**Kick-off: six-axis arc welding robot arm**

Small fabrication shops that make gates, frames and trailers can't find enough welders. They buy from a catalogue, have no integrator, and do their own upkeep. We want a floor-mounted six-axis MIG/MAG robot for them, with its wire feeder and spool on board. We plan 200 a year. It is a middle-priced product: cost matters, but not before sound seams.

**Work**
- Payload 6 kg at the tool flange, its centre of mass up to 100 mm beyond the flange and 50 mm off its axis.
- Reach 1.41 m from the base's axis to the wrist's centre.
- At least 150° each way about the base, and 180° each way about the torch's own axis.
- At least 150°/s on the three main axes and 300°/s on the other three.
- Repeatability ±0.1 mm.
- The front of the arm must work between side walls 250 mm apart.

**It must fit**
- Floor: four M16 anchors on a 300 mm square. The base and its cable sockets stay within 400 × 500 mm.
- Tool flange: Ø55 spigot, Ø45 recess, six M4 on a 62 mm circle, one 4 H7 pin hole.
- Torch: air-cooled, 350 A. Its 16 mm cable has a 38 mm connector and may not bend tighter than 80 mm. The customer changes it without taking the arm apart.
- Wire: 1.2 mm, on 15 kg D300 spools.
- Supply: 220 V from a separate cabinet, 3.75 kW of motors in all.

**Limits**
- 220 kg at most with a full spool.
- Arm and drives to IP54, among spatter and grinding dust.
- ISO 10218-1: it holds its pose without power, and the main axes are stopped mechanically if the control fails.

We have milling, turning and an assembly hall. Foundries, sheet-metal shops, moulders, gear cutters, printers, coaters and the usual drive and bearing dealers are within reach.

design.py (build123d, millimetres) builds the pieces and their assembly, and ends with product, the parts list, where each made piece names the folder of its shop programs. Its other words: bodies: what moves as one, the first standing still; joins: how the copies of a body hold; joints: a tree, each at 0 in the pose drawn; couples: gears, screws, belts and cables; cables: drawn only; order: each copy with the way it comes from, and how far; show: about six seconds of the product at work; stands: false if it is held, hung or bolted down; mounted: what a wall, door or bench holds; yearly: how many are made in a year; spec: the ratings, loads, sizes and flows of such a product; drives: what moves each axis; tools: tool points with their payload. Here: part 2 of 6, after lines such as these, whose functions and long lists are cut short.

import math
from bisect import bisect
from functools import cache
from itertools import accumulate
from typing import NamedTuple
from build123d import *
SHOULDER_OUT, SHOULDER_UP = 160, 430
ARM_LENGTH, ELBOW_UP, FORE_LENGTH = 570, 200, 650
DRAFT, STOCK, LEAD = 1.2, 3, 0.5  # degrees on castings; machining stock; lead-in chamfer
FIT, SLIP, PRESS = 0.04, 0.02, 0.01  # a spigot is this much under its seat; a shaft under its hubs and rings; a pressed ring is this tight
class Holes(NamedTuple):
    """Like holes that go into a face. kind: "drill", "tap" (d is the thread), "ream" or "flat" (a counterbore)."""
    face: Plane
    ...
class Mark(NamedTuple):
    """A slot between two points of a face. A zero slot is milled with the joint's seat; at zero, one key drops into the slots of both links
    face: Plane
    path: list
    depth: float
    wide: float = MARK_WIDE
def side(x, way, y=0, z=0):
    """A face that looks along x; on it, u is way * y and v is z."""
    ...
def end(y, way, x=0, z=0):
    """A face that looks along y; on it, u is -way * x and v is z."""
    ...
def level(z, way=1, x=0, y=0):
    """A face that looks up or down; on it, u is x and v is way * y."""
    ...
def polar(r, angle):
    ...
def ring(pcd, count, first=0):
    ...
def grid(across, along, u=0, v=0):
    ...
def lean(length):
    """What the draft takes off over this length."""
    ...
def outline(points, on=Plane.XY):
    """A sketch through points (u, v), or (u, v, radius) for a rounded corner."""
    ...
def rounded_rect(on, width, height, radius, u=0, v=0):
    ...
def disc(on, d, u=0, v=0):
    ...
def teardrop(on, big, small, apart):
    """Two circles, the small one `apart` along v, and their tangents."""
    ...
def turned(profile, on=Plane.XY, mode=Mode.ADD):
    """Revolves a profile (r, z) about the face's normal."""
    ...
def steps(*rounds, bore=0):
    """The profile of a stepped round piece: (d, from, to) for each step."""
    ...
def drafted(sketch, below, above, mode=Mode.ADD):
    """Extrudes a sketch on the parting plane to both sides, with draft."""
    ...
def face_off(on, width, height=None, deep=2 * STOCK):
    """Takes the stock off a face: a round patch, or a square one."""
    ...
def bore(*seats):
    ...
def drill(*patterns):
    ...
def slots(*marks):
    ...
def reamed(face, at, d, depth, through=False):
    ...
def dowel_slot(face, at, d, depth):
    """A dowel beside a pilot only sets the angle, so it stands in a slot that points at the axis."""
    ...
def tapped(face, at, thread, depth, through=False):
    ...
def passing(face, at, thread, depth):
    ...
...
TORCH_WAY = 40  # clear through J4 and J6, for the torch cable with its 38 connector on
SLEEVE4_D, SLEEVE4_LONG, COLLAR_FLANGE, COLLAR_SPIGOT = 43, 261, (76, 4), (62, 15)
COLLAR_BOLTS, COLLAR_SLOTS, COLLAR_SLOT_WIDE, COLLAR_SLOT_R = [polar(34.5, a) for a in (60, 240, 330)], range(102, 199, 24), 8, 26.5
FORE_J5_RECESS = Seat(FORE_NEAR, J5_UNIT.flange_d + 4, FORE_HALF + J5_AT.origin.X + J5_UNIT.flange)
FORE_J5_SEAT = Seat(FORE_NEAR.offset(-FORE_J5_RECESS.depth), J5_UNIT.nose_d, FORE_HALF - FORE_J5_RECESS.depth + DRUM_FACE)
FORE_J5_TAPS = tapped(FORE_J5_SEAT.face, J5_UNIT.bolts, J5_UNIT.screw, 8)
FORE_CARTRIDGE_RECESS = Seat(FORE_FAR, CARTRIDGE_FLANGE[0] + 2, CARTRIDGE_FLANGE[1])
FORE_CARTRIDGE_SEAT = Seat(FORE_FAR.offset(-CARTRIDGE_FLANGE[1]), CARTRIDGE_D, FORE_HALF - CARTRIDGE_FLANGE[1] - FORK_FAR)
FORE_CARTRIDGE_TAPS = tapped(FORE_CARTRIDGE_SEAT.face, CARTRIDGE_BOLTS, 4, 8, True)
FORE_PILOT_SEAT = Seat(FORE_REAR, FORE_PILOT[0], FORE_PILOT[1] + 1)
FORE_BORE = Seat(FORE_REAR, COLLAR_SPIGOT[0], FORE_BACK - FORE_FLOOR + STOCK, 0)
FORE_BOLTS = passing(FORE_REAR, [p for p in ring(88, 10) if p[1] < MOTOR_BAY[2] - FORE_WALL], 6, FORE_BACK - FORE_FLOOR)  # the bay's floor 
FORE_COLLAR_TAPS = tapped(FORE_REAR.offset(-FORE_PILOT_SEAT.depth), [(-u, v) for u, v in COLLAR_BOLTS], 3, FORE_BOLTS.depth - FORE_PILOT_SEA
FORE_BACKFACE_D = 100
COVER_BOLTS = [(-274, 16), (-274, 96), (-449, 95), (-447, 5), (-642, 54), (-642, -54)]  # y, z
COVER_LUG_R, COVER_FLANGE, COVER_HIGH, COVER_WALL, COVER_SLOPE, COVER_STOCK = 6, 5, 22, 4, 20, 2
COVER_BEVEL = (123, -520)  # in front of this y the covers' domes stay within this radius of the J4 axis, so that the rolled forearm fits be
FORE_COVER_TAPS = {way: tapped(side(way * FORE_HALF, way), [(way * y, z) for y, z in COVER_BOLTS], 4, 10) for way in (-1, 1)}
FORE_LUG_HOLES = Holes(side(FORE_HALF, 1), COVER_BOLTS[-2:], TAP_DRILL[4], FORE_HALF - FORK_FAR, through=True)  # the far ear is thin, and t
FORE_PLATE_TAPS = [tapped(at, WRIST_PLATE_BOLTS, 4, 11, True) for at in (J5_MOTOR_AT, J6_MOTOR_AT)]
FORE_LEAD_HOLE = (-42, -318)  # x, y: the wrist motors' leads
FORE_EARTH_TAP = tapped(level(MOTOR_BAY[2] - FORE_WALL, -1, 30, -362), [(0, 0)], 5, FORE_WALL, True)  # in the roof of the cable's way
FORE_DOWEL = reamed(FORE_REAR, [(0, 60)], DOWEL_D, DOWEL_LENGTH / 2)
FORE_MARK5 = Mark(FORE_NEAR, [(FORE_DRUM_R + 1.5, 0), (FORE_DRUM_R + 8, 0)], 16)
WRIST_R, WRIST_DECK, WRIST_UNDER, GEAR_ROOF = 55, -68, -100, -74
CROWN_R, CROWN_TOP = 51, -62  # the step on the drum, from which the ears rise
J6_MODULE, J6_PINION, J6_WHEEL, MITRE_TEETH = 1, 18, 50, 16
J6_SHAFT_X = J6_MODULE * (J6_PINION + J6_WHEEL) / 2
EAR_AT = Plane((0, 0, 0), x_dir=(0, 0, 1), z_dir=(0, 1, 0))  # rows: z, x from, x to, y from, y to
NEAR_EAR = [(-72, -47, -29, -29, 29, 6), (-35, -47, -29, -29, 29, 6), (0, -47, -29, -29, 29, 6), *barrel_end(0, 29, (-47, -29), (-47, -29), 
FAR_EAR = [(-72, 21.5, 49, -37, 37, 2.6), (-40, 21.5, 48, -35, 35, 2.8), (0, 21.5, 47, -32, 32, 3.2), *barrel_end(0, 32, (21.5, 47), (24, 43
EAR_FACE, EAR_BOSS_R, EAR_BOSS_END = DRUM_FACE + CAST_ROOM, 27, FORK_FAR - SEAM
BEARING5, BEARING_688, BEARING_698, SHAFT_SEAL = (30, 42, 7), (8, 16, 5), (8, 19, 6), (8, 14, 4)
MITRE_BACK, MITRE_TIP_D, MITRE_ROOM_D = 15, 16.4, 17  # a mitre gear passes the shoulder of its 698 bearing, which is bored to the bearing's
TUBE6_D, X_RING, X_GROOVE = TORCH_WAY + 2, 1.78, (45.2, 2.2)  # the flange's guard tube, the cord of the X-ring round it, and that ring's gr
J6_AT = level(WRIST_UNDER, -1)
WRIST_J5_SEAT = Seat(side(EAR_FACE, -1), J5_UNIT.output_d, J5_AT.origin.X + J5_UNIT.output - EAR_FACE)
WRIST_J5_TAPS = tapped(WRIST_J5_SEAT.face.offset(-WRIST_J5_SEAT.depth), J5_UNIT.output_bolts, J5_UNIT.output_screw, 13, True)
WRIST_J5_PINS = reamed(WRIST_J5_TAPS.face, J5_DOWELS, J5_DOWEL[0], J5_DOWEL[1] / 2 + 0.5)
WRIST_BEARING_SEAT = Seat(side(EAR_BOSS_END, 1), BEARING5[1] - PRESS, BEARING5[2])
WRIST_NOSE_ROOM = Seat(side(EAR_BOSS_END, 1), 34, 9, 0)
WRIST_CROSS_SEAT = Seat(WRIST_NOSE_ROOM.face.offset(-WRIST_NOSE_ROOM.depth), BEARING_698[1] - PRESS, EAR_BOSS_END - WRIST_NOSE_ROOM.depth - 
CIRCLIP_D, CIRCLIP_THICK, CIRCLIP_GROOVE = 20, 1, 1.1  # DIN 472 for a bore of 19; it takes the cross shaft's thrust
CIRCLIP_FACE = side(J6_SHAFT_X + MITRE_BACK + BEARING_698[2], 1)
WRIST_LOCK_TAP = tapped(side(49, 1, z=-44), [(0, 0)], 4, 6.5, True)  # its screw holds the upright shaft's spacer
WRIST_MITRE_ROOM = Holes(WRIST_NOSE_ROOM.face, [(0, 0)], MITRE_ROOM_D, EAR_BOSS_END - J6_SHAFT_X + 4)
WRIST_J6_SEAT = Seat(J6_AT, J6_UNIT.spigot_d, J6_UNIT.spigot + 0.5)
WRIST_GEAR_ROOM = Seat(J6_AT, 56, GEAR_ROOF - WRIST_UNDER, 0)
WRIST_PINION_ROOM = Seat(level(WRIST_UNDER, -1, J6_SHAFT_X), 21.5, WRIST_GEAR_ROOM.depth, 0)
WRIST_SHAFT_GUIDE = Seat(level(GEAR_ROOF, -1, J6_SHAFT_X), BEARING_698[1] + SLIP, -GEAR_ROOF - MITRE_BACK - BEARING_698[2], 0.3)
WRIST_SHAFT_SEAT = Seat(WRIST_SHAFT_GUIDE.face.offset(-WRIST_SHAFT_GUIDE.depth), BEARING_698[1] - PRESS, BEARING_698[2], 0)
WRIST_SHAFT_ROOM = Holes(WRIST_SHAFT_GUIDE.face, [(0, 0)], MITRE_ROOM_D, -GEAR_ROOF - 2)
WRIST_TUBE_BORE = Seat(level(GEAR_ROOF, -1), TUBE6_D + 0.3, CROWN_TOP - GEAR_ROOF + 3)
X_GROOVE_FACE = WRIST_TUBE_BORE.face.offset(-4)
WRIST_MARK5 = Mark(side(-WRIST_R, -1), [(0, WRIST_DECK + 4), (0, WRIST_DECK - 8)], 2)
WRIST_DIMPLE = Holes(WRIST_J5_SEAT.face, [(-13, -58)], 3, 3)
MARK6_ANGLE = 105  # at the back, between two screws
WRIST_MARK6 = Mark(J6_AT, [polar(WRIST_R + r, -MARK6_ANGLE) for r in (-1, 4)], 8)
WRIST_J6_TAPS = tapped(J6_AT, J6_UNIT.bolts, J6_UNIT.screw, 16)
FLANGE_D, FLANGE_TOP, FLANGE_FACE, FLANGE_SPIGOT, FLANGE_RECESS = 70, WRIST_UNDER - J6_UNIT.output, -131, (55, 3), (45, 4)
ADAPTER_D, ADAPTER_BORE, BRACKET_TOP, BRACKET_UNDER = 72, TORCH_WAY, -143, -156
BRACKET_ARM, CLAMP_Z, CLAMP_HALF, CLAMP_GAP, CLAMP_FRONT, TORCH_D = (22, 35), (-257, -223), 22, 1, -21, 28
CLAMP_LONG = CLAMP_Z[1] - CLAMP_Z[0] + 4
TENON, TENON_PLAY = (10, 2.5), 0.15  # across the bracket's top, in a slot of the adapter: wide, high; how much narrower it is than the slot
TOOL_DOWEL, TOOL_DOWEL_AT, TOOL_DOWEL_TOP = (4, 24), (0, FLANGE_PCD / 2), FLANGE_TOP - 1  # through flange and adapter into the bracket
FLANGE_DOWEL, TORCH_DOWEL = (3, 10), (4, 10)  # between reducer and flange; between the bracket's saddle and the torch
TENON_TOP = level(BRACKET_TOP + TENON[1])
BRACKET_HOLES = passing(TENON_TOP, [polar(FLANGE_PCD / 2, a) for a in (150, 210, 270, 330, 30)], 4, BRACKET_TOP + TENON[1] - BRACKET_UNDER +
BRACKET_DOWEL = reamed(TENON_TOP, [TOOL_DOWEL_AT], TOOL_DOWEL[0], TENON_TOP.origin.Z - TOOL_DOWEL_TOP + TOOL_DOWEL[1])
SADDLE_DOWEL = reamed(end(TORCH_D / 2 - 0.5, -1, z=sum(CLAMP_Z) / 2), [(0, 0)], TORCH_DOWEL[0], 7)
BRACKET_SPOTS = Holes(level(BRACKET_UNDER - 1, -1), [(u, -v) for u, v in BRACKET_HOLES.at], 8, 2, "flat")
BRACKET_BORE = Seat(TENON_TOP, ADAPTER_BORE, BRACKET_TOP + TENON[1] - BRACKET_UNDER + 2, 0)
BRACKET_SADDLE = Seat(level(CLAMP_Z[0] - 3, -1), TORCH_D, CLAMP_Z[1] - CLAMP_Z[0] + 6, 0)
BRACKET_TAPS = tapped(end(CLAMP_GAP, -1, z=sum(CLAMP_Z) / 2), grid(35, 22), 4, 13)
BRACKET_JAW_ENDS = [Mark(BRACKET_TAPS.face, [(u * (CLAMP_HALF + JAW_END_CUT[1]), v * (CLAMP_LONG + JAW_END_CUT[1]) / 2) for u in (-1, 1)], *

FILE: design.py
# ================================================================ Castings
def zero_pad(on, size=ZERO_PAD):
    """A raised pad on a hub, with the groove that marks the axis's zero; on: its top face, with u along the axis."""
    extrude(rounded_rect(on, size[0], size[1], 2), size[2] + 6, dir=-on.z_dir, taper=-6)
    zero_groove(on, size[0])


def zero_groove(on, length):
    wide, deep = ZERO_GROOVE
    extrude(outline([(-wide, deep), (0, -deep), (wide, deep)], Plane(on.origin, on.y_dir, on.x_dir)), length / 2 + 2, both=True, mode=Mode.SUBTRACT)


@cache
def base_skin():
    high = DRUM_TOP + STOCK
    with BuildPart() as skin:
        drafted(rounded_rect(level(BASE_PARTING), FOOT, FOOT, 20), BASE_PARTING + STOCK, FOOT_HIGH - BASE_PARTING)
        turned([(0, FOOT_HIGH - 1), (DRUM_R + 7, FOOT_HIGH - 1), (DRUM_R, FOOT_HIGH + 6, 8), (DRUM_R - lean(high - FOOT_HIGH), high), (0, high)])
        drafted(outline(grid(BOX_WIDE, BOX_BACK - 80, v=BOX_BACK / 2 + 50), level(BASE_PARTING)), 2, BOX_TOP - BASE_PARTING)
        face_off(BASE_BACK, FOOT, 2 * BOX_TOP, 20)
        well = DRUM_R - lean(high) - DRUM_WALL
        turned([(0, BASE_BOSS + STOCK), (BASE_BOSS_R, BASE_BOSS + STOCK, 3), (BASE_BOSS_R + 4, DECK_TOP, 5), (well - 2, DECK_TOP, 8), (well, high), (0, high)], mode=Mode.SUBTRACT)
        extrude(rounded_rect(level(STOP1_LUG_TOP), STOP1_LUG_WIDE, STOP1_LUG_R[1] - STOP1_LUG_R[0], 3, v=sum(STOP1_LUG_R) / 2), STOP1_LUG_TOP - DECK_TOP + 1, dir=(0, 0, -1), taper=-DRAFT)
        extrude(rounded_rect(level(DRAIN_RIB[1]), well - BASE_BOSS_R + 12, DRAIN_RIB[0], 3, (well + BASE_BOSS_R) / 2), DRAIN_RIB[1] - DECK_TOP + 1, dir=(0, 0, -1), taper=-10)
    return skin.part


@cache
def base_core():
    wall = DRUM_R - DRUM_WALL
    with BuildPart() as core:
        turned([(0, -STOCK), (wall, -STOCK), (wall - lean(DECK_UNDER), DECK_UNDER, 8), (82, DECK_UNDER, 4), (76, BASE_BOSS_UNDER - STOCK, 3), (TUBE1_D / 2 - 4, BASE_BOSS_UNDER - STOCK), (TUBE1_D / 2 - 4, BASE_BOSS + STOCK), (0, BASE_BOSS + STOCK)])
        extrude(rounded_rect(end(90, 1, z=BOX_MID), *BOX_MOUTH, 12), BOX_BACK - 86)
    return core.part


def make_base():
    with BuildPart() as base:
        add(base_skin())
        add(base_core(), mode=Mode.SUBTRACT)
        face_off(level(0, -1), 2 * FOOT)
        face_off(level(DRUM_TOP), FOOT)
        face_off(level(BASE_BOSS), 2 * BASE_BOSS_R + 16)
        face_off(BASE_UNDER, 164, deep=STOCK)
        bore(BASE_SEAT, BASE_GALLERY, BASE_TUBE_SEAT, BASE_RIM_SEAT)
        slots(BASE_MARK, BASE_DOWEL)
        drill(BASE_ANCHORS, BASE_SPOTS, BASE_JACKS, BASE_BOLTS, BASE_TUBE_TAPS, BASE_CLIP_TAP, BASE_EARTH_TAP, BASE_PLATE_TAPS, BASE_FIXTURE_TAPS, BASE_SUMP, BASE_DRAIN_TAP, BASE_DRAIN)
    return base.part


TURRET_ZERO2 = end(-SHOULDER_OUT - BARREL_R - ZERO_PAD[2], -1, BARREL_LEFT + 17, SHOULDER_UP)


@cache
def turret_skin():
    under, left, right = DISC_UNDER - STOCK, BARREL_LEFT - STOCK, BARREL_RIGHT + STOCK
    with BuildPart() as skin:
        turned([(0, under), (DISC_R, under), (DISC_R, DISC_TOP - 1, 3), (HUMP_R, DISC_TOP + 1, 8), (HUMP_R - 22, HUMP_TOP - 6, 16), (0, HUMP_TOP + 2)])
        add(flowing(NECK, NECK_AT))
        fillet(skin.edges(Select.NEW), 10)
        turned([(0, left), (BARREL_R - lean(left), left), (BARREL_R, 0), (BARREL_R - lean(right), right), (0, right)], side(0, 1, -SHOULDER_OUT, SHOULDER_UP))
        fillet(skin.edges(Select.NEW), 8)
        top = J1_MOTOR_Z + STOCK + lean(SPOOL_PAD_X)
        drafted(rounded_rect(side(0, 1), J1_PAD[1], top - DISC_TOP + 8, 5, J1_MOTOR_Y, (top + DISC_TOP - 8) / 2), J1_PAD[0] / 2, SPOOL_PAD_X + STOCK)
        drafted(rounded_rect(side(0, 1), 40, 40, 4, J1_MOTOR_Y - J1_PAD[1] / 2 - 8, J1_MOTOR_Z - 22), 60, 60)
        extrude(rounded_rect(OUTLET_FACE.offset(STOCK), 54, 80, 8, v=-13), -OUTLET_X, dir=(1, 0, 0), taper=-DRAFT)
        drafted(outline([(-TAB_OUT, under), (-TAB_OUT, DISC_TOP + 5, 2), (-HUMP_R + 4, DISC_TOP + 8), (-HUMP_R + 4, under)], side(0, 1)), TAB_WIDE / 2, TAB_WIDE / 2)
        zero_pad(TURRET_ZERO2)
    return skin.part


@cache
def turret_cores():
    """The gear room of J1; the neck with the motor's room; the room of the J2 reducer."""
    axis, wall = side(0, 1, -SHOULDER_OUT, SHOULDER_UP), J2_MOTOR_FACE - J2_WALL
    with BuildPart() as core:
        add(flowing([(NECK_FLOOR, -142, 34, -97, 87, 2.6), *NECK[2:]], NECK_AT, NECK_WALL))
        turned([(0, BARREL_LEFT), (BARREL_R + 1, BARREL_LEFT), (BARREL_R + 1, J2_MOTOR_FACE + 12), (BARREL_R - 12, J2_MOTOR_FACE + 18), (0, J2_MOTOR_FACE + 18)], axis, Mode.SUBTRACT)
        turned([(0, J2_MOTOR_FACE + STOCK), (80, J2_MOTOR_FACE + STOCK), (BARREL_BORE_R, J2_MOTOR_FACE + 12, 6), (BARREL_BORE_R, BARREL_RIGHT + STOCK), (0, BARREL_RIGHT + STOCK)], axis)
        seat = J2_UNIT.spigot_d / 2 - STOCK
        turned([(0, BARREL_LEFT - STOCK), (seat, BARREL_LEFT - STOCK), (seat, wall - 11, 6), (62, wall - 11, 4), (56, wall, 4), (40, wall, 3), (36, wall - STOCK), (SEAL2[0] / 2, wall - STOCK), (SEAL2[0] / 2, J2_MOTOR_FACE + STOCK), (0, J2_MOTOR_FACE + STOCK)], axis)
        turned([(0, DISC_UNDER - STOCK), (GEAR_ROOM_R, DISC_UNDER - STOCK), (GEAR_ROOM_R, GEAR_ROOM_TOP, 3), (TUBE1_D / 2 + 3, GEAR_ROOM_TOP), (TUBE1_D / 2 + 3, NECK_FLOOR + 6), (0, NECK_FLOOR + 6)])
    return core.part


def make_turret():
    with BuildPart() as turret:
        add(turret_skin())
        add(turret_cores(), mode=Mode.SUBTRACT)
        face_off(J1_AT, 2 * DISC_R + 40)
        face_off(level(J1_MOTOR_Z, y=J1_MOTOR_Y + 5), J1_PAD[0] + 20, J1_PAD[1] + 10, 10)
        face_off(BARREL_MOUTH, 2 * BARREL_R + 10)
        face_off(BARREL_END, 2 * BARREL_R + 10)
        face_off(BARREL_FLOOR, 166, deep=12)
        face_off(OUTLET_FACE, 70, 60)
        face_off(side(SPOOL_PAD_X, 1, J1_MOTOR_Y + 5, 276), J1_PAD[1] + 10, 48)
        bore(TURRET_J1_SEAT, TURRET_BEARING_SEAT, TURRET_BEARING_RELIEF, TURRET_SEAL_SEAT, TURRET_MOTOR1_SEAT, TURRET_PINION_ROOM, TURRET_J2_RECESS, TURRET_J2_SEAT, TURRET_MOTOR2_SEAT, TURRET_SEAL2_SEAT, TURRET_GEAR2_BORE, TURRET_OUTLET)
        extrude(rounded_rect(NOTCH_AT, *NOTCH_SIZE), NOTCH_DEEP, mode=Mode.SUBTRACT)
        slots(TURRET_MARK1, TURRET_MARK2)
        drill(TURRET_J1_TAPS, TURRET_MOTOR1_TAPS, TURRET_HOOD_TAPS, TURRET_J2_TAPS, TURRET_J2_PINS, TURRET_MOTOR2_TAPS, TURRET_CAP_TAPS, TURRET_OUTLET_TAPS, TURRET_SPOOL_TAPS, TURRET_LEAD_HOLE, TURRET_J1_GREASE, TURRET_J2_GREASE, TURRET_LIFT_TAPS, TURRET_EYE_TAP, TURRET_STOP_SOCKET, TURRET_TAB_TAPS)
    return turret.part


ARM_PAD = (20, 24, 5)
ARM_ZERO2, ARM_ZERO3 = end(-ARM_HUB2_R - 7, -1, BARREL_LEFT - 14), end(-ARM_HUB3_R - 7, -1, ELBOW_SEAM - 14, ARM_LENGTH)


@cache
def arm_skin():
    with BuildPart() as skin:
        add(flowing(ARM_ROWS, ARM_AT))
        turned(steps((2 * ARM_HUB2_R, -38, STOCK)), ARM_FACE2)
        fillet(skin.edges(Select.NEW), 4)
        turned(steps((2 * ARM_HUB3_R, -42, STOCK)), ARM_FACE3)
        fillet(skin.edges(Select.NEW), 4)
        for z, low, high, wide in ARM_PADS:
            drafted(outline([(z - 17, low + 20), (z - 14, low, 4), (z + 14, high, 4), (z + 17, high + 20)], ARM_AT), wide / 2, wide / 2)
        for pad in (ARM_ZERO2, ARM_ZERO3):
            zero_pad(pad, ARM_PAD)
    return skin.part


@cache
def arm_core():
    with BuildPart() as core:
        add(flowing(ARM_ROOM, ARM_AT, ARM_WALL))
        for floor, window, ledge in ((ARM_BEDS["J2"], ARM_WINDOW2, 8), (ARM_BEDS["J3"], ARM_WINDOW3, 20)):
            extrude(disc(floor, 2 * window[0] - 2), ledge + 1)
            extrude(teardrop(floor.offset(ledge), *window), 116 - ledge)
    return core.part


def arc_outline(arc):
    with BuildSketch() as sketch:
        SlotArc(Edge.make_three_point_arc(*(polar(arc.radius, arc.start + f * arc.sweep) for f in (0, 0.5, 1))), arc.wide)
    return arc.face * sketch.face()


def make_lower_arm():
    with BuildPart() as arm:
        add(arm_skin())
        add(arm_core(), mode=Mode.SUBTRACT)
        face_off(ARM_FACE2, 2 * ARM_HUB2_R + 24)
        face_off(ARM_FACE3, 2 * ARM_HUB3_R + 24)
        bore(ARM_RECESS2, ARM_SEAT2, ARM_RECESS3, ARM_SEAT3)
        for track in (ARM_TRACK2, ARM_TRACK3):
            extrude(arc_outline(track), track.depth, dir=(-1, 0, 0), mode=Mode.SUBTRACT)
        for axis, (inside, outside, _) in BOLT_RING.items():
            turned(steps((outside + 2, -2, 0), bore=inside - 2), ARM_BEDS[axis], Mode.SUBTRACT)
        slots(*ARM_MARKS.values(), ARM_DOWEL2, ARM_DOWEL3)
        drill(ARM_BOLTS2, ARM_BOLTS3, *ARM_GREASE, ARM_PAD_TAPS, ARM_CLAMP_TAPS)
    return arm.part


def elbow_box(floor, inset=0, on=side(0, 1)):
    """The box's outline, down to one of the chin's points; inset: its room."""
    (front, chin), (y, z) = ELBOW_CHIN[0], ELBOW_CHIN[floor]
    back = ELBOW_BACK - 12 if inset else ELBOW_BACK + STOCK + lean(ELBOW_LEFT)
    r = 8 if inset else 3
    return outline([(front + inset, ELBOW_TOP - inset, r), (front + inset, chin + inset / 3, r), (y + inset / 2, z + inset, r), (back, z + inset, r), (back, ELBOW_TOP - inset, r)], on)


ELBOW_ZERO3 = end(-ARM_HUB3_R - 7, -1, ELBOW_SEAM + 6)

@cache
def elbow_skin():
    with BuildPart() as skin:
        drafted(elbow_box(2), -ELBOW_LEFT + STOCK, ELBOW_RIGHT)
        step = ELBOW_CHIN[1][1]  # the left half stands clear of the arm's hub
        extrude(outline([(RIB_LEFT, 30), (RIB_LEFT, step, 4), (ELBOW_LEFT - 10, step + lean(RIB_LEFT - ELBOW_LEFT + 10)), (ELBOW_LEFT - 10, 30)], end(0, -1)), 200, mode=Mode.SUBTRACT)
        foot = polar(ARM_HUB3_R - 2, 226)
        drafted(outline([(ELBOW_CHIN[2][0] - 1, ELBOW_CHIN[2][1] + 4), foot, polar(ARM_HUB3_R - 3, 40), (FEEDER_PAD_BACK, FEEDER_PAD_Z + STOCK, 3), (FEEDER_PAD_FRONT, FEEDER_PAD_Z + STOCK, 3), (FEEDER_PAD_FRONT - 12, FEEDER_PAD_Z - 6, 6), (ELBOW_BACK - 8, FEEDER_PAD_Z - 6)], side(0, 1)), -RIB_LEFT + 0.5, RIB_RIGHT)
        left, right = ELBOW_SEAM - STOCK, J3_MOTOR_FACE + STOCK
        turned([(0, left), (ARM_HUB3_R + 1 - lean(left), left), (ARM_HUB3_R + 1, 0), (ARM_HUB3_R + 0.7, RIB_RIGHT + 2, 4), (62, RIB_RIGHT + 3, 3), (58, right), (0, right)], side(0, 1))
        zero_pad(ELBOW_ZERO3, (14, *ARM_PAD[1:]))
        nose, rear = BOSS4_FRONT - STOCK, ELBOW_BACK + STOCK + 4
        turned([(0, nose), (BOSS4_R, nose), (BOSS4_R, ELBOW_FRONT - 9, 10), (BOSS4_R + 3, ELBOW_FRONT + 2, 6), (BOSS4_R + 3, rear), (0, rear)], end(0, 1, z=ELBOW_UP))
        for left, top in CREST_STEPS:
            drafted(outline([(CREST_FRONT, ELBOW_TOP - 8), (CREST_FRONT, top, 3), (ELBOW_BACK + STOCK + 2, top), (ELBOW_BACK + STOCK + 2, ELBOW_TOP - 8)], side(0, 1)), left, CREST_STEPS[0][0])
        drafted(outline([(EAR_FRONT, ELBOW_TOP - 8), (EAR_FRONT, EAR_TOP), (ELBOW_BACK + STOCK + 1, EAR_TOP), (ELBOW_BACK + STOCK + 1, ELBOW_TOP - 8)], side(0, 1)), -ELBOW_LEFT + STOCK, 1)
    return skin.part


@cache
def elbow_cores():
    """The box's room with its window; the J4 tunnel; the pocket between the ribs; the room of the J3 reducer."""
    tunnel = end(0, 1, z=ELBOW_UP)
    with BuildPart() as room:
        extrude(elbow_box(2, ELBOW_RIM, side(ELBOW_LEFT - STOCK, 1)), ELBOW_RIGHT - ELBOW_LEFT + STOCK - ELBOW_WALL)
        extrude(outline([(RIB_LEFT + ELBOW_WALL, 30), (RIB_LEFT + ELBOW_WALL, 85, 10), (ELBOW_LEFT - 10, 85), (ELBOW_LEFT - 10, 30)], end(0, -1)), 200, mode=Mode.SUBTRACT)
        turned(steps((2 * RING4_R, ELBOW_FRONT, ELBOW_BACK)), tunnel, Mode.SUBTRACT)
        extrude(rounded_rect(J4_MOTOR_AT.offset(12), 66, 66, 8), -28)
        extrude(rounded_rect(J4_MOTOR_AT.offset(12), 17, 20, 3, -MOTOR_60.aside, 29), -28)  # the motor's sockets pass here
    with BuildPart() as through:
        turned(steps((J4_UNIT.nose_d - 2 * STOCK, BOSS4_FRONT - STOCK, ELBOW_BACK + STOCK + 4)), tunnel)
    with BuildPart() as pocket:
        extrude(outline([(-165, 44), (-40, 44), (-20, -95), (-165, -95)], side(RIB_LEFT + RIB_WALL, 1)), RIB_RIGHT - RIB_LEFT - 2 * RIB_WALL)
        turned(steps((2 * ARM_HUB3_R + 3, RIB_LEFT, RIB_RIGHT)), side(0, 1), Mode.SUBTRACT)
    with BuildPart() as hub:
        seat = J3_UNIT.spigot_d / 2 - STOCK
        turned([(0, ELBOW_SEAM - STOCK), (seat, ELBOW_SEAM - STOCK), (seat, -2, 8), (SEAL3[0] / 2, -2), (SEAL3[0] / 2, J3_MOTOR_FACE + STOCK), (0, J3_MOTOR_FACE + STOCK)], side(0, 1))
    return room.part, through.part, pocket.part, hub.part


def make_elbow():
    with BuildPart() as elbow:
        add(elbow_skin())
        for core in elbow_cores():
            add(core, mode=Mode.SUBTRACT)
        face_off(ELBOW_J3_RECESS.face, 2 * ARM_HUB3_R + 8)
        face_off(ELBOW_J3_RECESS.face.shift_origin((ELBOW_SEAM, -ARM_HUB3_R, 0)), 40)
        face_off(ELBOW_MOTOR3_SEAT.face, 130)
        face_off(ELBOW_NOSE, 2 * BOSS4_R + 10)
        face_off(side(ELBOW_LEFT, -1, -134, 172), 140, 220)
        rear = [(-140, 60), (RIB_LEFT - 2, 60), (RIB_LEFT - 2, ELBOW_REAR_LOW), (95, ELBOW_REAR_LOW), (95, 295), (-140, 295)]
        extrude(outline(rear, end(ELBOW_BACK, -1)), -10, mode=Mode.SUBTRACT)
        face_off(ELBOW_FEEDER_TAPS.face, 100, 80)
        bore(ELBOW_J3_RECESS, ELBOW_J3_SEAT, ELBOW_MOTOR3_SEAT, ELBOW_SEAL3_SEAT, ELBOW_GEAR3_BORE, ELBOW_J4_RECESS, ELBOW_J4_SEAT, ELBOW_BEARING_SEAT, ELBOW_BEARING_RELIEF)
        slots(ELBOW_MARK3, ELBOW_MARK4, *ELBOW_NOTCH)
        drill(ELBOW_J3_TAPS, ELBOW_J3_PINS, ELBOW_MOTOR3_TAPS, ELBOW_J4_TAPS, ELBOW_MOTOR4_TAPS, ELBOW_COVER_TAPS, ELBOW_SOCKET_TAPS, ELBOW_EARTH_TAP, ELBOW_CHIN_HOLE, ELBOW_DIMPLE, ELBOW_SIDE_TAPS, ELBOW_FEEDER_TAPS, ELBOW_GREASE, ELBOW_FIXTURE_TAPS)
    return elbow.part


def belt_case(on, inset=0):
    """The outline of the forearm's sides and their covers, on a face with u = y."""
    with BuildSketch() as sketch:
        with BuildLine():
            ThreePointArc(*COVER_TOP)
            ThreePointArc(COVER_TOP[2], (-FORE_LENGTH - FORE_DRUM_R, 0), COVER_BOTTOM[2])
            ThreePointArc(*COVER_BOTTOM)
            Line(COVER_BOTTOM[0], COVER_TOP[0])
        make_face()
        fillet(sketch.vertices().filter_by(lambda v: v.X > -300), 18)
        fillet(sketch.vertices().filter_by(lambda v: v.X < -600), 20)
        if inset:
            offset(amount=-inset)
    flat = sketch.face()
    return on * (flat if flat.normal_at().Z > 0 else -flat)


FORE_PAD = (19, 28, 4)
FORE_ZERO5 = end(-FORE_LENGTH - FORE_DRUM_R - 3, -1, -68)


@cache
def forearm_skin():
    wide = FORE_HALF + STOCK
    with BuildPart() as skin:
        extrude(belt_case(side(0, 1), -lean(FORE_HALF)), wide)
        draft(skin.faces().filter_by(Axis.X, reverse=True), side(0, 1), DRAFT)
        mirror(about=Plane.YZ)
        add(flowing(THROAT, THROAT_AT))
        fillet(skin.edges(Select.NEW), 4)
        for y, z in COVER_BOLTS:
            turned([(0, -wide), (COVER_LUG_R, -wide), (COVER_LUG_R + lean(wide), 0), (COVER_LUG_R, wide), (0, wide)], side(0, 1, y, z))
        zero_pad(FORE_ZERO5, FORE_PAD)
    return skin.part


@cache
def forearm_cores():
    """The fork's gap with the cable's way; the motors' bay."""
    (y0, y1, z0, z1, half), (wide, long, deep) = MOTOR_BAY, MOTOR_TROUGH
    with BuildPart() as gap:
        add(flowing([(-FORE_FLOOR + STOCK, *THROAT[1][1:]), *THROAT[2:5]], THROAT_AT, FORE_WALL))
        extrude(outline(grid(200, 400, v=-400), level(z0 - FORE_WALL)), 60, mode=Mode.SUBTRACT)
        turned(steps((FORE_BACKFACE_D + 2, FORE_FLOOR - 11, FORE_FLOOR - STOCK), (FORE_BORE.d - 2 * STOCK, FORE_FLOOR - STOCK, FORE_BACK + STOCK)), end(0, 1))
        extrude(outline([(-SLOT_HALF, -520), (-SLOT_HALF, SLOT_BACK, 44), (SLOT_HALF, SLOT_BACK, 44), (SLOT_HALF, -520)], level(-85)), 85)
        nose = -FORE_LENGTH - FORE_DRUM_R - 15
        extrude(outline([(FORK_NEAR, nose), (FORK_NEAR, -520, 30), (-SLOT_HALF - 1, FORK_ROOT, 16), (SLOT_HALF + 1, FORK_ROOT, 16), (FORK_FAR, -520, 30), (FORK_FAR, nose)], level(-85)), 200)
        turned(steps((2 * FORE_DRUM_R + 0.6, FORK_NEAR - 1, DRUM_FACE)), side(0, 1, -FORE_LENGTH), Mode.SUBTRACT)
        turned(steps((FORK_PAD, FORK_FAR - STOCK, FORK_FAR + 1)), side(0, 1, -FORE_LENGTH), Mode.SUBTRACT)
    with BuildPart() as bay:
        extrude(outline([(y0, z0, 8), (y0, z1, 8), (-415, z1, 60), (y1, z1 - 7, 8), (y1, z0, 8)], side(-half + 4, 1)), 2 * half - 8)
        for at in (J5_MOTOR_AT, J6_MOTOR_AT):
            extrude(rounded_rect(at.offset(-14), MOTOR_WINDOW[0] - 5, MOTOR_WINDOW[1] - 5, 5), 14 + FORE_HALF + STOCK - WRIST_MOTOR_X)
            extrude(rounded_rect(at.offset(half - 4 - WRIST_MOTOR_X), wide, 4 * deep, deep, v=z0 + deep - WRIST_MOTOR_Z), -long)
        extrude(disc(level(z0 + 2), BUSH_D, *FORE_LEAD_HOLE), -FORE_WALL - 4)
    return gap.part, bay.part


def make_forearm():
    with BuildPart() as forearm:
        add(forearm_skin())
        for core in forearm_cores():
            add(core, mode=Mode.SUBTRACT)
        for way in (-1, 1):
            face_off(side(way * FORE_HALF, way, -480), 500, 260)
        face_off(FORE_REAR, 160)
        face_off(end(FORE_FLOOR, -1), FORE_BACKFACE_D, deep=STOCK)
        face_off(side(FORK_FAR, -1, -FORE_LENGTH), FORK_SPOT)
        for at in (J5_MOTOR_AT, J6_MOTOR_AT):
            extrude(rounded_rect(at, WRIST_PLATE[0] + 6, WRIST_PLATE[1] + 2, 5.5), FORE_HALF, mode=Mode.SUBTRACT)
            extrude(rounded_rect(at, *MOTOR_WINDOW, 4.5), -11, mode=Mode.SUBTRACT)
        extrude(rounded_rect(HATCH_AT, *HATCH_SEAT), 10, mode=Mode.SUBTRACT)
        extrude(rounded_rect(HATCH_AT, *HATCH_MOUTH), -FORE_HATCH_TAPS.depth - 1, mode=Mode.SUBTRACT)
        bore(FORE_J5_RECESS, FORE_J5_SEAT, FORE_CARTRIDGE_RECESS, FORE_CARTRIDGE_SEAT, FORE_PILOT_SEAT, FORE_BORE)
        drill(FORE_J5_TAPS, FORE_CARTRIDGE_TAPS, FORE_BOLTS, *FORE_COVER_TAPS.values(), FORE_LUG_HOLES, *FORE_PLATE_TAPS, FORE_EARTH_TAP, FORE_DOWEL, FORE_COLLAR_TAPS, FORE_HATCH_TAPS)
        slots(FORE_MARK5)
    return forearm.part


@cache
def wrist_skin():
    with BuildPart() as skin:
        turned([(0, WRIST_UNDER - STOCK), (WRIST_R, WRIST_UNDER - STOCK), (WRIST_R, WRIST_DECK - 0.5, 3), (0, WRIST_DECK + 1.5)])
        add(flowing(NEAR_EAR, EAR_AT))
        fillet(skin.edges(Select.NEW), 3)
        add(flowing(FAR_EAR, EAR_AT))
        turned(steps((2 * EAR_BOSS_R, J6_SHAFT_X, EAR_BOSS_END + STOCK)), side(0, 1))
        fillet(skin.edges(Select.NEW), 3)
        turned([(0, GEAR_ROOF), (CROWN_R, GEAR_ROOF), (CROWN_R, CROWN_TOP - 0.5, 2), (0, CROWN_TOP + 1.5)])
    return skin.part


@cache
def wrist_core():
    with BuildPart() as core:
        turned(steps((J6_UNIT.spigot_d - 2 * STOCK, WRIST_UNDER - STOCK, WRIST_UNDER + 9), (WRIST_GEAR_ROOM.d - 2 * STOCK, WRIST_UNDER + 9, GEAR_ROOF - STOCK), (TUBE6_D - 2 * STOCK, GEAR_ROOF - STOCK, CROWN_TOP + STOCK)))
    return core.part


def make_wrist():
    with BuildPart() as wrist:
        add(wrist_skin())
        add(wrist_core(), mode=Mode.SUBTRACT)
        face_off(J6_AT, 2 * WRIST_R + 10)
        extrude(outline(grid(100, 110, v=WRIST_DECK + 56), WRIST_J5_SEAT.face), 10, mode=Mode.SUBTRACT)
        face_off(WRIST_BEARING_SEAT.face, 2 * EAR_BOSS_R + 6)
        bore(WRIST_J5_SEAT, WRIST_BEARING_SEAT, WRIST_NOSE_ROOM, WRIST_CROSS_SEAT, WRIST_J6_SEAT, WRIST_GEAR_ROOM, WRIST_PINION_ROOM, WRIST_SHAFT_GUIDE, WRIST_SHAFT_SEAT, WRIST_TUBE_BORE)
        slots(WRIST_MARK5, WRIST_MARK6)
        extrude(disc(CIRCLIP_FACE, CIRCLIP_D), CIRCLIP_GROOVE, mode=Mode.SUBTRACT)
        extrude(disc(X_GROOVE_FACE, X_GROOVE[0]), -X_GROOVE[1], mode=Mode.SUBTRACT)
        drill(WRIST_J5_TAPS, WRIST_J5_PINS, WRIST_MITRE_ROOM, WRIST_SHAFT_ROOM, WRIST_J6_TAPS, WRIST_LOCK_TAP, WRIST_DIMPLE)
    return wrist.part


def cover_dome(inset, bottom, top, edge, reach):
    """reach: its radius about the J4 axis in front; behind, the bevel runs out, since the motors' pulleys need the room."""
    y = COVER_BEVEL[1]
    with BuildPart() as dome:
        extrude(belt_case(level(bottom), inset), top - bottom, taper=COVER_SLOPE)
        fillet(dome.faces().sort_by(Axis.Z)[-1].edges(), edge)
        turned([(0, y - 200), (reach, y - 200), (reach, y), (reach + 90, y + 300), (0, y + 300)], side(0, 1, z=-FORE_HALF - COVER_LIFT), Mode.INTERSECT)
    return dome.part


@cache
def cover_casting():
    """The outside and the room of the far belt cover as cast, lying on z = 0; x is the forearm's y."""
    with BuildPart() as skin:
        extrude(belt_case(level(-COVER_STOCK)), COVER_FLANGE + COVER_STOCK, taper=DRAFT)
        add(cover_dome(2, 1, COVER_HIGH, 6, COVER_BEVEL[0]))
        for y, z in COVER_BOLTS:
            extrude(disc(level(-COVER_STOCK), 2 * COVER_LUG_R, y, z), COVER_FLANGE + COVER_STOCK + 1, taper=DRAFT)
    return skin.part, cover_dome(6.5, -COVER_STOCK, COVER_HIGH - COVER_WALL, 3, COVER_BEVEL[0] - COVER_WALL)


COVER_HOLES = passing(level(0, -1), [(y, -z) for y, z in COVER_BOLTS], 4, COVER_FLANGE + 1)
COVER_SPOTS = Holes(level(COVER_FLANGE + 9), COVER_BOLTS, 8, 9, "flat")


@cache
def make_far_cover():
    skin, room = cover_casting()
    with BuildPart() as cover:
        add(skin)
        add(room, mode=Mode.SUBTRACT)
        face_off(level(0, -1, -480), 500, 260)
        drill(COVER_SPOTS, COVER_HOLES)
    return cover.part


def make_near_cover():
    with BuildPart() as cover:
        add(mirror(make_far_cover(), Plane.YZ, mode=Mode.PRIVATE))
    return cover.part


@cache
def bracket_skin():
    top, (low, high) = TENON_TOP.origin.Z + STOCK, (sum(CLAMP_Z) / 2 + way * (CLAMP_LONG / 2 + STOCK) for way in (-1, 1))
    with BuildPart() as skin:
        drafted(outline(grid(2 * ADAPTER_D, 40, v=BRACKET_UNDER + 19), side(0, 1)), ADAPTER_D, ADAPTER_D)
        turned(steps((ADAPTER_D, CLAMP_Z[0], top)), mode=Mode.INTERSECT)
        drafted(outline([(BRACKET_ARM[0] - 4, BRACKET_UNDER + 4), (BRACKET_ARM[0], BRACKET_UNDER - 8, 6), (BRACKET_ARM[0], high, 2), (CLAMP_GAP - STOCK, high), (CLAMP_GAP - STOCK, low),
                         (18, low, 4), (BRACKET_ARM[1], CLAMP_Z[0] + 18, 12), (BRACKET_ARM[1], BRACKET_UNDER + 4)], side(0, 1)), CLAMP_HALF, CLAMP_HALF)
    return skin.part


def make_torch_bracket():
    with BuildPart() as bracket:
        add(bracket_skin())
        face_off(TENON_TOP, ADAPTER_D + 6)
        for way in (-1, 1):
            face_off(level(BRACKET_TOP, x=way * (TENON[0] - TENON_PLAY + ADAPTER_D) / 2), ADAPTER_D, ADAPTER_D + 6)
        face_off(BRACKET_TAPS.face, 70, 60)
        slots(*BRACKET_JAW_ENDS)
        bore(BRACKET_BORE, BRACKET_SADDLE)
        drill(BRACKET_SPOTS, BRACKET_HOLES, BRACKET_TAPS, BRACKET_DOWEL, SADDLE_DOWEL)
    return bracket.part


# ================================================================ Turned and hobbed pieces, each along z
def gear_outline(module, teeth, backlash, on=Plane.XY):
    """Involute teeth of 20 degrees, with a tooth on +u."""
    pitch = module * teeth / 2
    base, root, tip = pitch * math.cos(math.radians(20)), pitch - 1.25 * module, pitch + module

    def half(r):
        angle = math.acos(min(base / r, 1))
        return math.degrees((math.pi * module / 2 - backlash) / (2 * pitch) + math.tan(math.radians(20)) - math.radians(20) - math.tan(angle) + angle)
    radii, step = (max(base, root), pitch, tip), 360 / teeth
    with BuildSketch() as sketch:
        with BuildLine():
            for at in (k * step for k in range(teeth)):
                for way in (-1, 1):
                    ThreePointArc(*(polar(r, at + way * half(r)) for r in radii))
                    if root < base:
                        Line(polar(root, at + way * half(root)), polar(base, at + way * half(base)))
                Line(polar(tip, at - half(tip)), polar(tip, at + half(tip)))
                Line(polar(root, at + half(root)), polar(root, at + step - half(root)))
        make_face()
    flat = sketch.face()
    return on * (flat if flat.normal_at().Z > 0 else -flat)


def hob_teeth(module, teeth, backlash, low, high):
    gaps = disc(level(low), module * (teeth + 4)) - gear_outline(module, teeth, backlash, level(low))
    extrude(gaps, high - low, dir=(0, 0, 1), mode=Mode.SUBTRACT)


def keyway(shaft, key, low, high):
    """DIN 6885, on +x."""
    extrude(outline(grid(shaft / 2 + KEY_DEPTH[key], key, (shaft / 2 + KEY_DEPTH[key]) / 2), level(low)), high - low, mode=Mode.SUBTRACT)


def set_screw_hole(outside, inside, z, thread):
    """A radial tapped hole on +x."""
    return tapped(side(outside, 1, z=z), [(0, 0)], thread, outside - inside, True)


KEY_DEPTH, FLAT_DEPTH = {2: 1, 3: 1.4, 5: 2.3, 6: 2.8}, 0.3
SHAFT_KEY, SHAFT_KEY_LONG, KEY_SEAT = 2, 8, 1.2  # DIN 6885 A 2 x 2 x 8 in the wrist's shafts
J1_BACKLASH, J6_BACKLASH = 0.12, 0.08
PINION1_LONG, PINION1_HUB = 40, 42
PINION1 = steps((J1_MODULE * (J1_PINION + 2), 0, J1_GEAR_WIDE + 2), (PINION1_HUB, J1_GEAR_WIDE + 2, PINION1_LONG), bore=MOTOR_130.shaft)
PINION1_SCREW = set_screw_hole(PINION1_HUB / 2, MOTOR_130.shaft / 2, 30, 6)


def make_j1_pinion():
    with BuildPart() as pinion:
        turned(PINION1)
        hob_teeth(J1_MODULE, J1_PINION, J1_BACKLASH, 0, J1_GEAR_WIDE + 2)
        keyway(MOTOR_130.shaft, MOTOR_130.key, 0, PINION1_LONG)
        drill(PINION1_SCREW)
    return pinion.part


J6_GEAR_WIDE, J6_HUB, J6_HUB_D, J6_INPUT_D, J6_HUB_SUNK, SHAFT_D, SHAFT_TIP_D = 7, 7.5, 47, 53, 6, 8, 6  # the gear's hub is bonded in the reducer's input shaft
NOSE_D = 9.8  # a shoulder that touches only a bearing's inner ring
J6_TEETH_TOP, PINION6_WIDE = GEAR_ROOF - 0.5, J6_GEAR_WIDE + 1
PINION6_LOW, WHEEL6_LOW = J6_TEETH_TOP - PINION6_WIDE, J6_TEETH_TOP - J6_GEAR_WIDE - J6_HUB
PINION6 = steps((J6_MODULE * (J6_PINION + 2), 0, PINION6_WIDE), (NOSE_D, PINION6_WIDE, PINION6_WIDE + 1), bore=SHAFT_D)
WHEEL6 = steps((J6_HUB_D - SLIP, 0, J6_HUB), (J6_MODULE * (J6_WHEEL + 2), J6_HUB, J6_HUB + J6_GEAR_WIDE), bore=J6_UNIT_BORE)
WHEEL6_FLAT = side(J6_HUB_D / 2 - FLAT_DEPTH, 1)
PINION6_WASHER = (3.2, 12, 1)  # it seats on the shaft's end, and keeps the pinion on its key


def make_j6_pinion():
    with BuildPart() as pinion:
        turned(PINION6)
        hob_teeth(J6_MODULE, J6_PINION, J6_BACKLASH, 0, PINION6_WIDE)
        keyway(SHAFT_D, SHAFT_KEY, 0, PINION6_WIDE + 1)
    return pinion.part


def make_j6_gear():
    with BuildPart() as gear:
        turned(WHEEL6)
        hob_teeth(J6_MODULE, J6_WHEEL, J6_BACKLASH, J6_HUB, J6_HUB + J6_GEAR_WIDE)
        face_off(WHEEL6_FLAT, 20, 2 * J6_HUB_SUNK)
    return gear.part


PULLEY_FLANGE, PULLEY_FACE, GROOVE_D, GROOVE_DEEP = 1.5, 11, 3.2, 2.2  # HTD 5M grooves
PULLEY_LONG = PULLEY_FLANGE + PULLEY_FACE


def pulley_r(teeth):
    return round(teeth * BELT_PITCH / 2 / math.pi - PITCH_LINE, 2)


class Pulley(NamedTuple):
    """A toothed pulley with a flange at z = 0."""
    teeth: int
    bore: float
    key: int = 0
    nose: float = 0

    @property
    def profile(self):
        nose = [(NOSE_D, PULLEY_LONG, PULLEY_LONG + self.nose)] if self.nose else []
        return steps((2 * round(pulley_r(self.teeth) + 2.5), 0, PULLEY_FLANGE), (2 * pulley_r(self.teeth), PULLEY_FLANGE, PULLEY_LONG), *nose, bore=self.bore)

    @property
    def screw(self):
        return set_screw_hole(pulley_r(self.teeth), self.bore / 2 - 1, PULLEY_FLANGE + PULLEY_FACE / 2, 4)

    def cut_grooves(self):
        r = pulley_r(self.teeth)
        with BuildSketch(level(PULLEY_FLANGE)) as grooves:
            with PolarLocations(r - GROOVE_DEEP + GROOVE_D / 2 + 1, self.teeth):
                SlotCenterToCenter(2, GROOVE_D)
        extrude(grooves.sketch, PULLEY_FACE, dir=(0, 0, 1), mode=Mode.SUBTRACT)


MOTOR_PULLEY = Pulley(J5_TEETH[0], MOTOR_40.shaft, MOTOR_40.key)
WRIST_PULLEY, J6_PULLEY = (Pulley(teeth[1], SHAFT_D, SHAFT_KEY, 2.5) for teeth in (J5_TEETH, J6_TEETH))

J4_SMALL, J4_LARGE = Pulley(J4_TEETH[0], MOTOR_60.shaft, MOTOR_60.key), Pulley(J4_TEETH[1], J4_UNIT_BORE)
J4_INPUT_D, J4_INPUT_OUT, J4_PULLEY_LONG = 80, 10, 22.5
J4_PULLEY = [*J4_LARGE.profile[:-1], (J4_INPUT_D / 2 + 3, PULLEY_LONG), (J4_INPUT_D / 2 + 3, J4_PULLEY_LONG + 2), (J4_INPUT_D / 2, J4_PULLEY_LONG + 2), (J4_INPUT_D / 2, J4_PULLEY_LONG), (J4_LARGE.bore / 2, J4_PULLEY_LONG)]
J4_PULLEY_HOLES = passing(level(J4_PULLEY_LONG), ring(73, 6), 3, J4_PULLEY_LONG)


def shaft_pulley(spec):
    with BuildPart() as pulley:
        turned(spec.profile)
        spec.cut_grooves()
        keyway(spec.bore, spec.key, 0, PULLEY_LONG + spec.nose)
        drill(spec.screw)
    return pulley.part


def make_motor_pulley():
    return shaft_pulley(MOTOR_PULLEY)


def make_wrist_pulley():
    return shaft_pulley(WRIST_PULLEY)


def make_j6_pulley():
    return shaft_pulley(J6_PULLEY)


def make_j4_motor_pulley():
    return shaft_pulley(J4_SMALL)


def make_j4_pulley():
    with BuildPart() as pulley:
        turned(J4_PULLEY)
        J4_LARGE.cut_grooves()
        drill(J4_PULLEY_HOLES)
    return pulley.part


class Shaft(NamedTuple):
    """A wrist shaft from z = 0 up: its length, that of a thinner tip at z = 0, the middle of a key on +x at each end, and a thread in its upper end."""
    length: float
    tip: float
    keys: tuple
    thread: int = 0

    @property
    def end_taps(self):
        return [tapped(level(self.length), [(0, 0)], self.thread, 3 * self.thread)] if self.thread else []

    @property
    def profile(self):
        r, tip = ((d - SLIP) / 2 for d in (SHAFT_D, SHAFT_TIP_D if self.tip else SHAFT_D))
        shoulder = [(tip, self.tip), (r, self.tip)] if self.tip else []
        return [(0, 0), (tip - 0.4, 0), (tip, 0.4), *shoulder, (r, self.length - 0.4), (r - 0.4, self.length), (0, self.length)]

    def key_floor(self, z):
        return side((SHAFT_TIP_D if z < self.tip else SHAFT_D) / 2 - KEY_SEAT, 1, z=z)


BELT_INNER, MITRE_BORE = FORE_HALF + WRIST_PULLEY.nose, 9  # where the pulleys' teeth begin; the length of a mitre gear's bore
SHAFT_END = BELT_INNER + PULLEY_LONG + 1
J5_SHAFT = Shaft(SHAFT_END - 56.5, 0, (5.5, 37.5))
CROSS_SHAFT = Shaft(SHAFT_END - J6_SHAFT_X - MITRE_BACK + MITRE_BORE, MITRE_BORE, (4.5, 54))
UPRIGHT_SHAFT = Shaft(-PINION6_LOW - MITRE_BACK + MITRE_BORE, MITRE_BORE, (4.5, 72), 3)


def key_outline(on, play=0):
    return on * slot(SHAFT_KEY_LONG - SHAFT_KEY, SHAFT_KEY - play, 0, 0, 90)


def wrist_shaft(spec):
    with BuildPart() as shaft:
        turned(spec.profile)
        for z in spec.keys:
            extrude(key_outline(spec.key_floor(z)), SHAFT_KEY, dir=(1, 0, 0), mode=Mode.SUBTRACT)
        drill(*spec.end_taps)
    return shaft.part


def make_j5_shaft():
    return wrist_shaft(J5_SHAFT)


def make_j6_cross_shaft():
    return wrist_shaft(CROSS_SHAFT)


def make_j6_upright_shaft():
    return wrist_shaft(UPRIGHT_SHAFT)


def sealed_bore(low, high):
    """From high down to low: a lip seal's seat, its shoulder, and the seat of the 688 bearing on the dry side."""
    r, wide, seal, floor = (BEARING_688[1] - PRESS) / 2, BEARING_688[2], SHAFT_SEAL[1] / 2, high - SHAFT_SEAL[2] - 1
    return [(seal + 0.3, high), (seal, high - 0.3), (seal, floor), (seal - 2, floor), (seal - 2, low + wide + 1), (r - 1, low + wide + 1), (r - 1, low + wide), (r, low + wide), (r, low + 0.3), (r + 0.3, low)]


CAP5_FLANGE, CAP5_HUB, CAP5_SPIGOT = 8, FORE_HALF + J5_AT.origin.X, (46, 1.5)
CAP5_SEAT_R, CAP5_FLOOR = (BEARING_688[1] - PRESS) / 2, CAP5_SPIGOT[1] - BEARING_688[2]  # of the bearing that runs in the grease
CAP5 = [*steps((26, -CAP5_HUB, -CAP5_FLANGE), (J5_UNIT.flange_d, -CAP5_FLANGE, 0), (CAP5_SPIGOT[0] - FIT, 0, CAP5_SPIGOT[1]))[1:-1],
        (CAP5_SEAT_R + 0.3, CAP5_SPIGOT[1]), (CAP5_SEAT_R, CAP5_SPIGOT[1] - 0.3), (CAP5_SEAT_R, CAP5_FLOOR), *sealed_bore(-CAP5_HUB, CAP5_FLOOR)]
CAP5_HOLES = passing(level(-CAP5_FLANGE, -1), J5_UNIT.bolts, J5_UNIT.screw, CAP5_FLANGE)
CARTRIDGE_LONG, CARTRIDGE_NECK = 27, FORE_HALF - FORK_FAR
# The J5 reducer alone places the wrist along its axis. The far bearing slides onto the cartridge's journal, 1 short of its shoulder, and is bonded where it comes to stand.
CARTRIDGE = [*steps((26, 0, 4), (CARTRIDGE_FLANGE[0], 4, CARTRIDGE_FLANGE[1]), (CARTRIDGE_D - FIT, CARTRIDGE_FLANGE[1], CARTRIDGE_NECK), (BEARING5[0] - SLIP, CARTRIDGE_NECK, CARTRIDGE_LONG - 1))[1:-1],
             (BEARING5[0] / 2 - 1, CARTRIDGE_LONG), *sealed_bore(0, CARTRIDGE_LONG)]
CARTRIDGE_HOLES = passing(level(4, -1), CARTRIDGE_BOLTS, 4, CARTRIDGE_FLANGE[1] - 4)
TUBE1_FLANGE, TUBE1_LONG = (84, 4), NECK_FLOOR + 1 - BASE_BOSS_UNDER
MOUTH = 0.8  # the chamfer in each end of a guard tube, which spares the cables


def mouths(bore_, low, high):
    """A guard tube's bore, from high down to low."""
    return [(bore_ / 2 + MOUTH, high), (bore_ / 2, high - MOUTH), (bore_ / 2, low + MOUTH), (bore_ / 2 + MOUTH, low)]


TUBE1 = [*steps((TUBE1_FLANGE[0], -TUBE1_FLANGE[1], 0), (TUBE1_D - FIT, 0, TUBE1_LONG - 2))[1:-1], (TUBE1_D / 2 - 1, TUBE1_LONG), *mouths(TUBE1_BORE, -TUBE1_FLANGE[1], TUBE1_LONG)]
TUBE1_HOLES = passing(level(-TUBE1_FLANGE[1], -1), BASE_TUBE_TAPS.at, 4, TUBE1_FLANGE[1])
HUB4_BACK = J4_BACK - J4_UNIT.output
HUB4_LONG, HUB4_RING, HUB4_GRIP = HUB4_BACK - FORE_BACK, (160, 13), 25
HUB4_R, HUB4_RELIEF = (BEARING4[0] + PRESS) / 2, 57  # the journal; behind it the hub is relieved, so that the bearing slips on
HUB4 = [(TUBE4_D / 2 + 0.05, -FORE_PILOT[1]), (FORE_PILOT[0] / 2 - FIT / 2, -FORE_PILOT[1]), (FORE_PILOT[0] / 2 - FIT / 2, 0), (HUB4_R - 1, 0), (HUB4_R - 0.5, 1), (HUB4_R - 0.5, HUB4_RELIEF - 2), (HUB4_R, HUB4_RELIEF), (HUB4_R, HUB4_LONG - HUB4_RING[1]), (HUB4_RING[0] / 2, HUB4_LONG - HUB4_RING[1]),
        (HUB4_RING[0] / 2, HUB4_LONG - 1), (HUB4_RING[0] / 2 - 1, HUB4_LONG), (FORE_PILOT[0] / 2 - FIT / 2, HUB4_LONG), (FORE_PILOT[0] / 2 - FIT / 2, HUB4_LONG + FORE_PILOT[1]), (TUBE4_D / 2 + 0.05, HUB4_LONG + FORE_PILOT[1])]
HUB4_WELLS = Holes(level(HUB4_LONG), J4_UNIT.output_bolts, 9, HUB4_LONG - HUB4_GRIP, "flat")
HUB4_HOLES = passing(level(0, -1), J4_UNIT.output_bolts, J4_UNIT.output_screw, HUB4_GRIP)
HUB4_TAPS = tapped(level(HUB4_LONG), FORE_BOLTS.at, 6, 13)
HUB4_DOWEL = dowel_slot(level(0, -1), (J4_UNIT.dowel[0], -J4_UNIT.dowel[1]), DOWEL_D, DOWEL_LENGTH / 2 + 1)
HUB4_FORE_DOWEL = dowel_slot(level(HUB4_LONG), FORE_DOWEL.at[0], DOWEL_D, HUB4_DOWEL.depth)
HUB4_MARK = Mark(level(HUB4_LONG), [(0, HUB4_RING[0] / 2 - 2), (0, HUB4_RING[0] / 2 + 4)], HUB4_RING[1])
FLANGE_PILOT, FLANGE_NOSE = (48, 2), FLANGE_FACE - FLANGE_SPIGOT[1]
TUBE6_TOP = CROWN_TOP + 1  # the J6 guard tube is turned in one with the flange and its pilot
FLANGE = [(FLANGE_RECESS[0] / 2, FLANGE_NOSE), *steps((FLANGE_SPIGOT[0] - FIT, FLANGE_NOSE, FLANGE_FACE), (FLANGE_D, FLANGE_FACE, FLANGE_TOP), (FLANGE_PILOT[0] - FIT, FLANGE_TOP, FLANGE_TOP + FLANGE_PILOT[1]),
                                                      (TUBE6_D, FLANGE_TOP + FLANGE_PILOT[1], TUBE6_TOP - 1.5))[1:-1], (TUBE6_D / 2 - 0.3, TUBE6_TOP), (TORCH_WAY / 2 + 0.3, TUBE6_TOP), (TORCH_WAY / 2, TUBE6_TOP - 1),
          *mouths(TORCH_WAY, FLANGE_NOSE + FLANGE_RECESS[1], TUBE6_TOP)[2:], (FLANGE_RECESS[0] / 2, FLANGE_NOSE + FLANGE_RECESS[1])]
FLANGE_WELLS = Holes(level(FLANGE_FACE, -1), J6_UNIT.output_bolts, 6, 3.3, "flat")  # between the tool's holes
FLANGE_HOLES = passing(FLANGE_WELLS.face, J6_UNIT.output_bolts, J6_UNIT.output_screw, FLANGE_TOP - FLANGE_FACE)
FLANGE_TAPS = tapped(level(FLANGE_TOP), ring(FLANGE_PCD, 6), 4, FLANGE_TOP - FLANGE_FACE, True)
FLANGE_SLOT = dowel_slot(FLANGE_HOLES.face, J6_UNIT.dowel, FLANGE_DOWEL[0], FLANGE_HOLES.depth)
FLANGE_PIN = reamed(level(FLANGE_FACE, -1), [(0, -TOOL_DOWEL_AT[1])], TOOL_DOWEL[0], FLANGE_TOP - FLANGE_FACE, True)
FLANGE_MARK = Mark(level(FLANGE_FACE, -1), [polar(FLANGE_D / 2 + r, -MARK6_ANGLE) for r in (-0.5, 4)], FLANGE_TOP - FLANGE_FACE)
ADAPTER = [(ADAPTER_BORE / 2, BRACKET_TOP), (ADAPTER_D / 2 - 0.5, BRACKET_TOP), (ADAPTER_D / 2, BRACKET_TOP + 0.5), (ADAPTER_D / 2, FLANGE_FACE - 0.5), (ADAPTER_D / 2 - 0.5, FLANGE_FACE), (FLANGE_SPIGOT[0] / 2 + 0.3, FLANGE_FACE),
           (FLANGE_SPIGOT[0] / 2, FLANGE_FACE - 0.3), (FLANGE_SPIGOT[0] / 2, FLANGE_NOSE - 0.5), (ADAPTER_BORE / 2, FLANGE_NOSE - 0.5)]
ADAPTER_WELLS = Holes(level(BRACKET_TOP, -1), FLANGE_TAPS.at, 7.5, 6, "flat")
ADAPTER_HOLES = passing(ADAPTER_WELLS.face, FLANGE_TAPS.at, 4, FLANGE_FACE - BRACKET_TOP)
ADAPTER_TAPS = tapped(ADAPTER_WELLS.face, [(u, -v) for u, v in BRACKET_HOLES.at], 4, FLANGE_FACE - BRACKET_TOP, True)
ADAPTER_PIN = reamed(ADAPTER_WELLS.face, FLANGE_PIN.at, TOOL_DOWEL[0], FLANGE_FACE - BRACKET_TOP, True)
ADAPTER_SLOT = TENON[1] + 0.5
COLLAR = [(SLEEVE4_D / 2 + 0.55, -COLLAR_SPIGOT[1]), (COLLAR_SPIGOT[0] / 2 - 1, -COLLAR_SPIGOT[1]), *steps((COLLAR_SPIGOT[0] - FIT, 1 - COLLAR_SPIGOT[1], 0), (COLLAR_FLANGE[0], 0, COLLAR_FLANGE[1]), bore=SLEEVE4_D + 0.1)[1:],
          (SLEEVE4_D / 2 + 0.05, 0.5 - COLLAR_SPIGOT[1])]
COLLAR_HOLES = passing(level(0, -1), [(u, -v) for u, v in COLLAR_BOLTS], 3, COLLAR_FLANGE[1])
COLLAR_COMB = [Mark(level(-COLLAR_SPIGOT[1], -1), [polar(r, -angle) for r in (COLLAR_SLOT_R, COLLAR_FLANGE[0] / 2 + 5)], COLLAR_SPIGOT[1] + COLLAR_FLANGE[1], COLLAR_SLOT_WIDE) for angle in COLLAR_SLOTS]
TUBE4_LONG, SPACER6 = 197, (18.9, 14, -GEAR_ROOF - MITRE_BACK - 2 * BEARING_698[2] - 0.5)
STOP1_PIN = [(0, -STOP1_SOCKET), (STOP1_D / 2 - 1, -STOP1_SOCKET), (STOP1_D / 2 + 0.02, 1 - STOP1_SOCKET), (STOP1_D / 2 + 0.02, STOP1_OUT - 1), (STOP1_D / 2 - 1, STOP1_OUT), (0, STOP1_OUT)]


def round_piece(profile, *patterns, marks=()):
    with BuildPart() as piece:
        turned(profile)
        drill(*patterns)
        slots(*marks)
    return piece.part


def make_j5_input_cap():
    return round_piece(CAP5, CAP5_HOLES)


def make_j6_cartridge():
    return round_piece(CARTRIDGE, CARTRIDGE_HOLES)


def make_j1_guard_tube():
    return round_piece(TUBE1, TUBE1_HOLES)


def make_j4_hub():
    return round_piece(HUB4, HUB4_WELLS, HUB4_HOLES, HUB4_TAPS, marks=[HUB4_MARK, HUB4_DOWEL, HUB4_FORE_DOWEL])


def make_tool_flange():
    return round_piece(FLANGE, FLANGE_WELLS, FLANGE_HOLES, FLANGE_TAPS, FLANGE_PIN, marks=[FLANGE_MARK, FLANGE_SLOT])
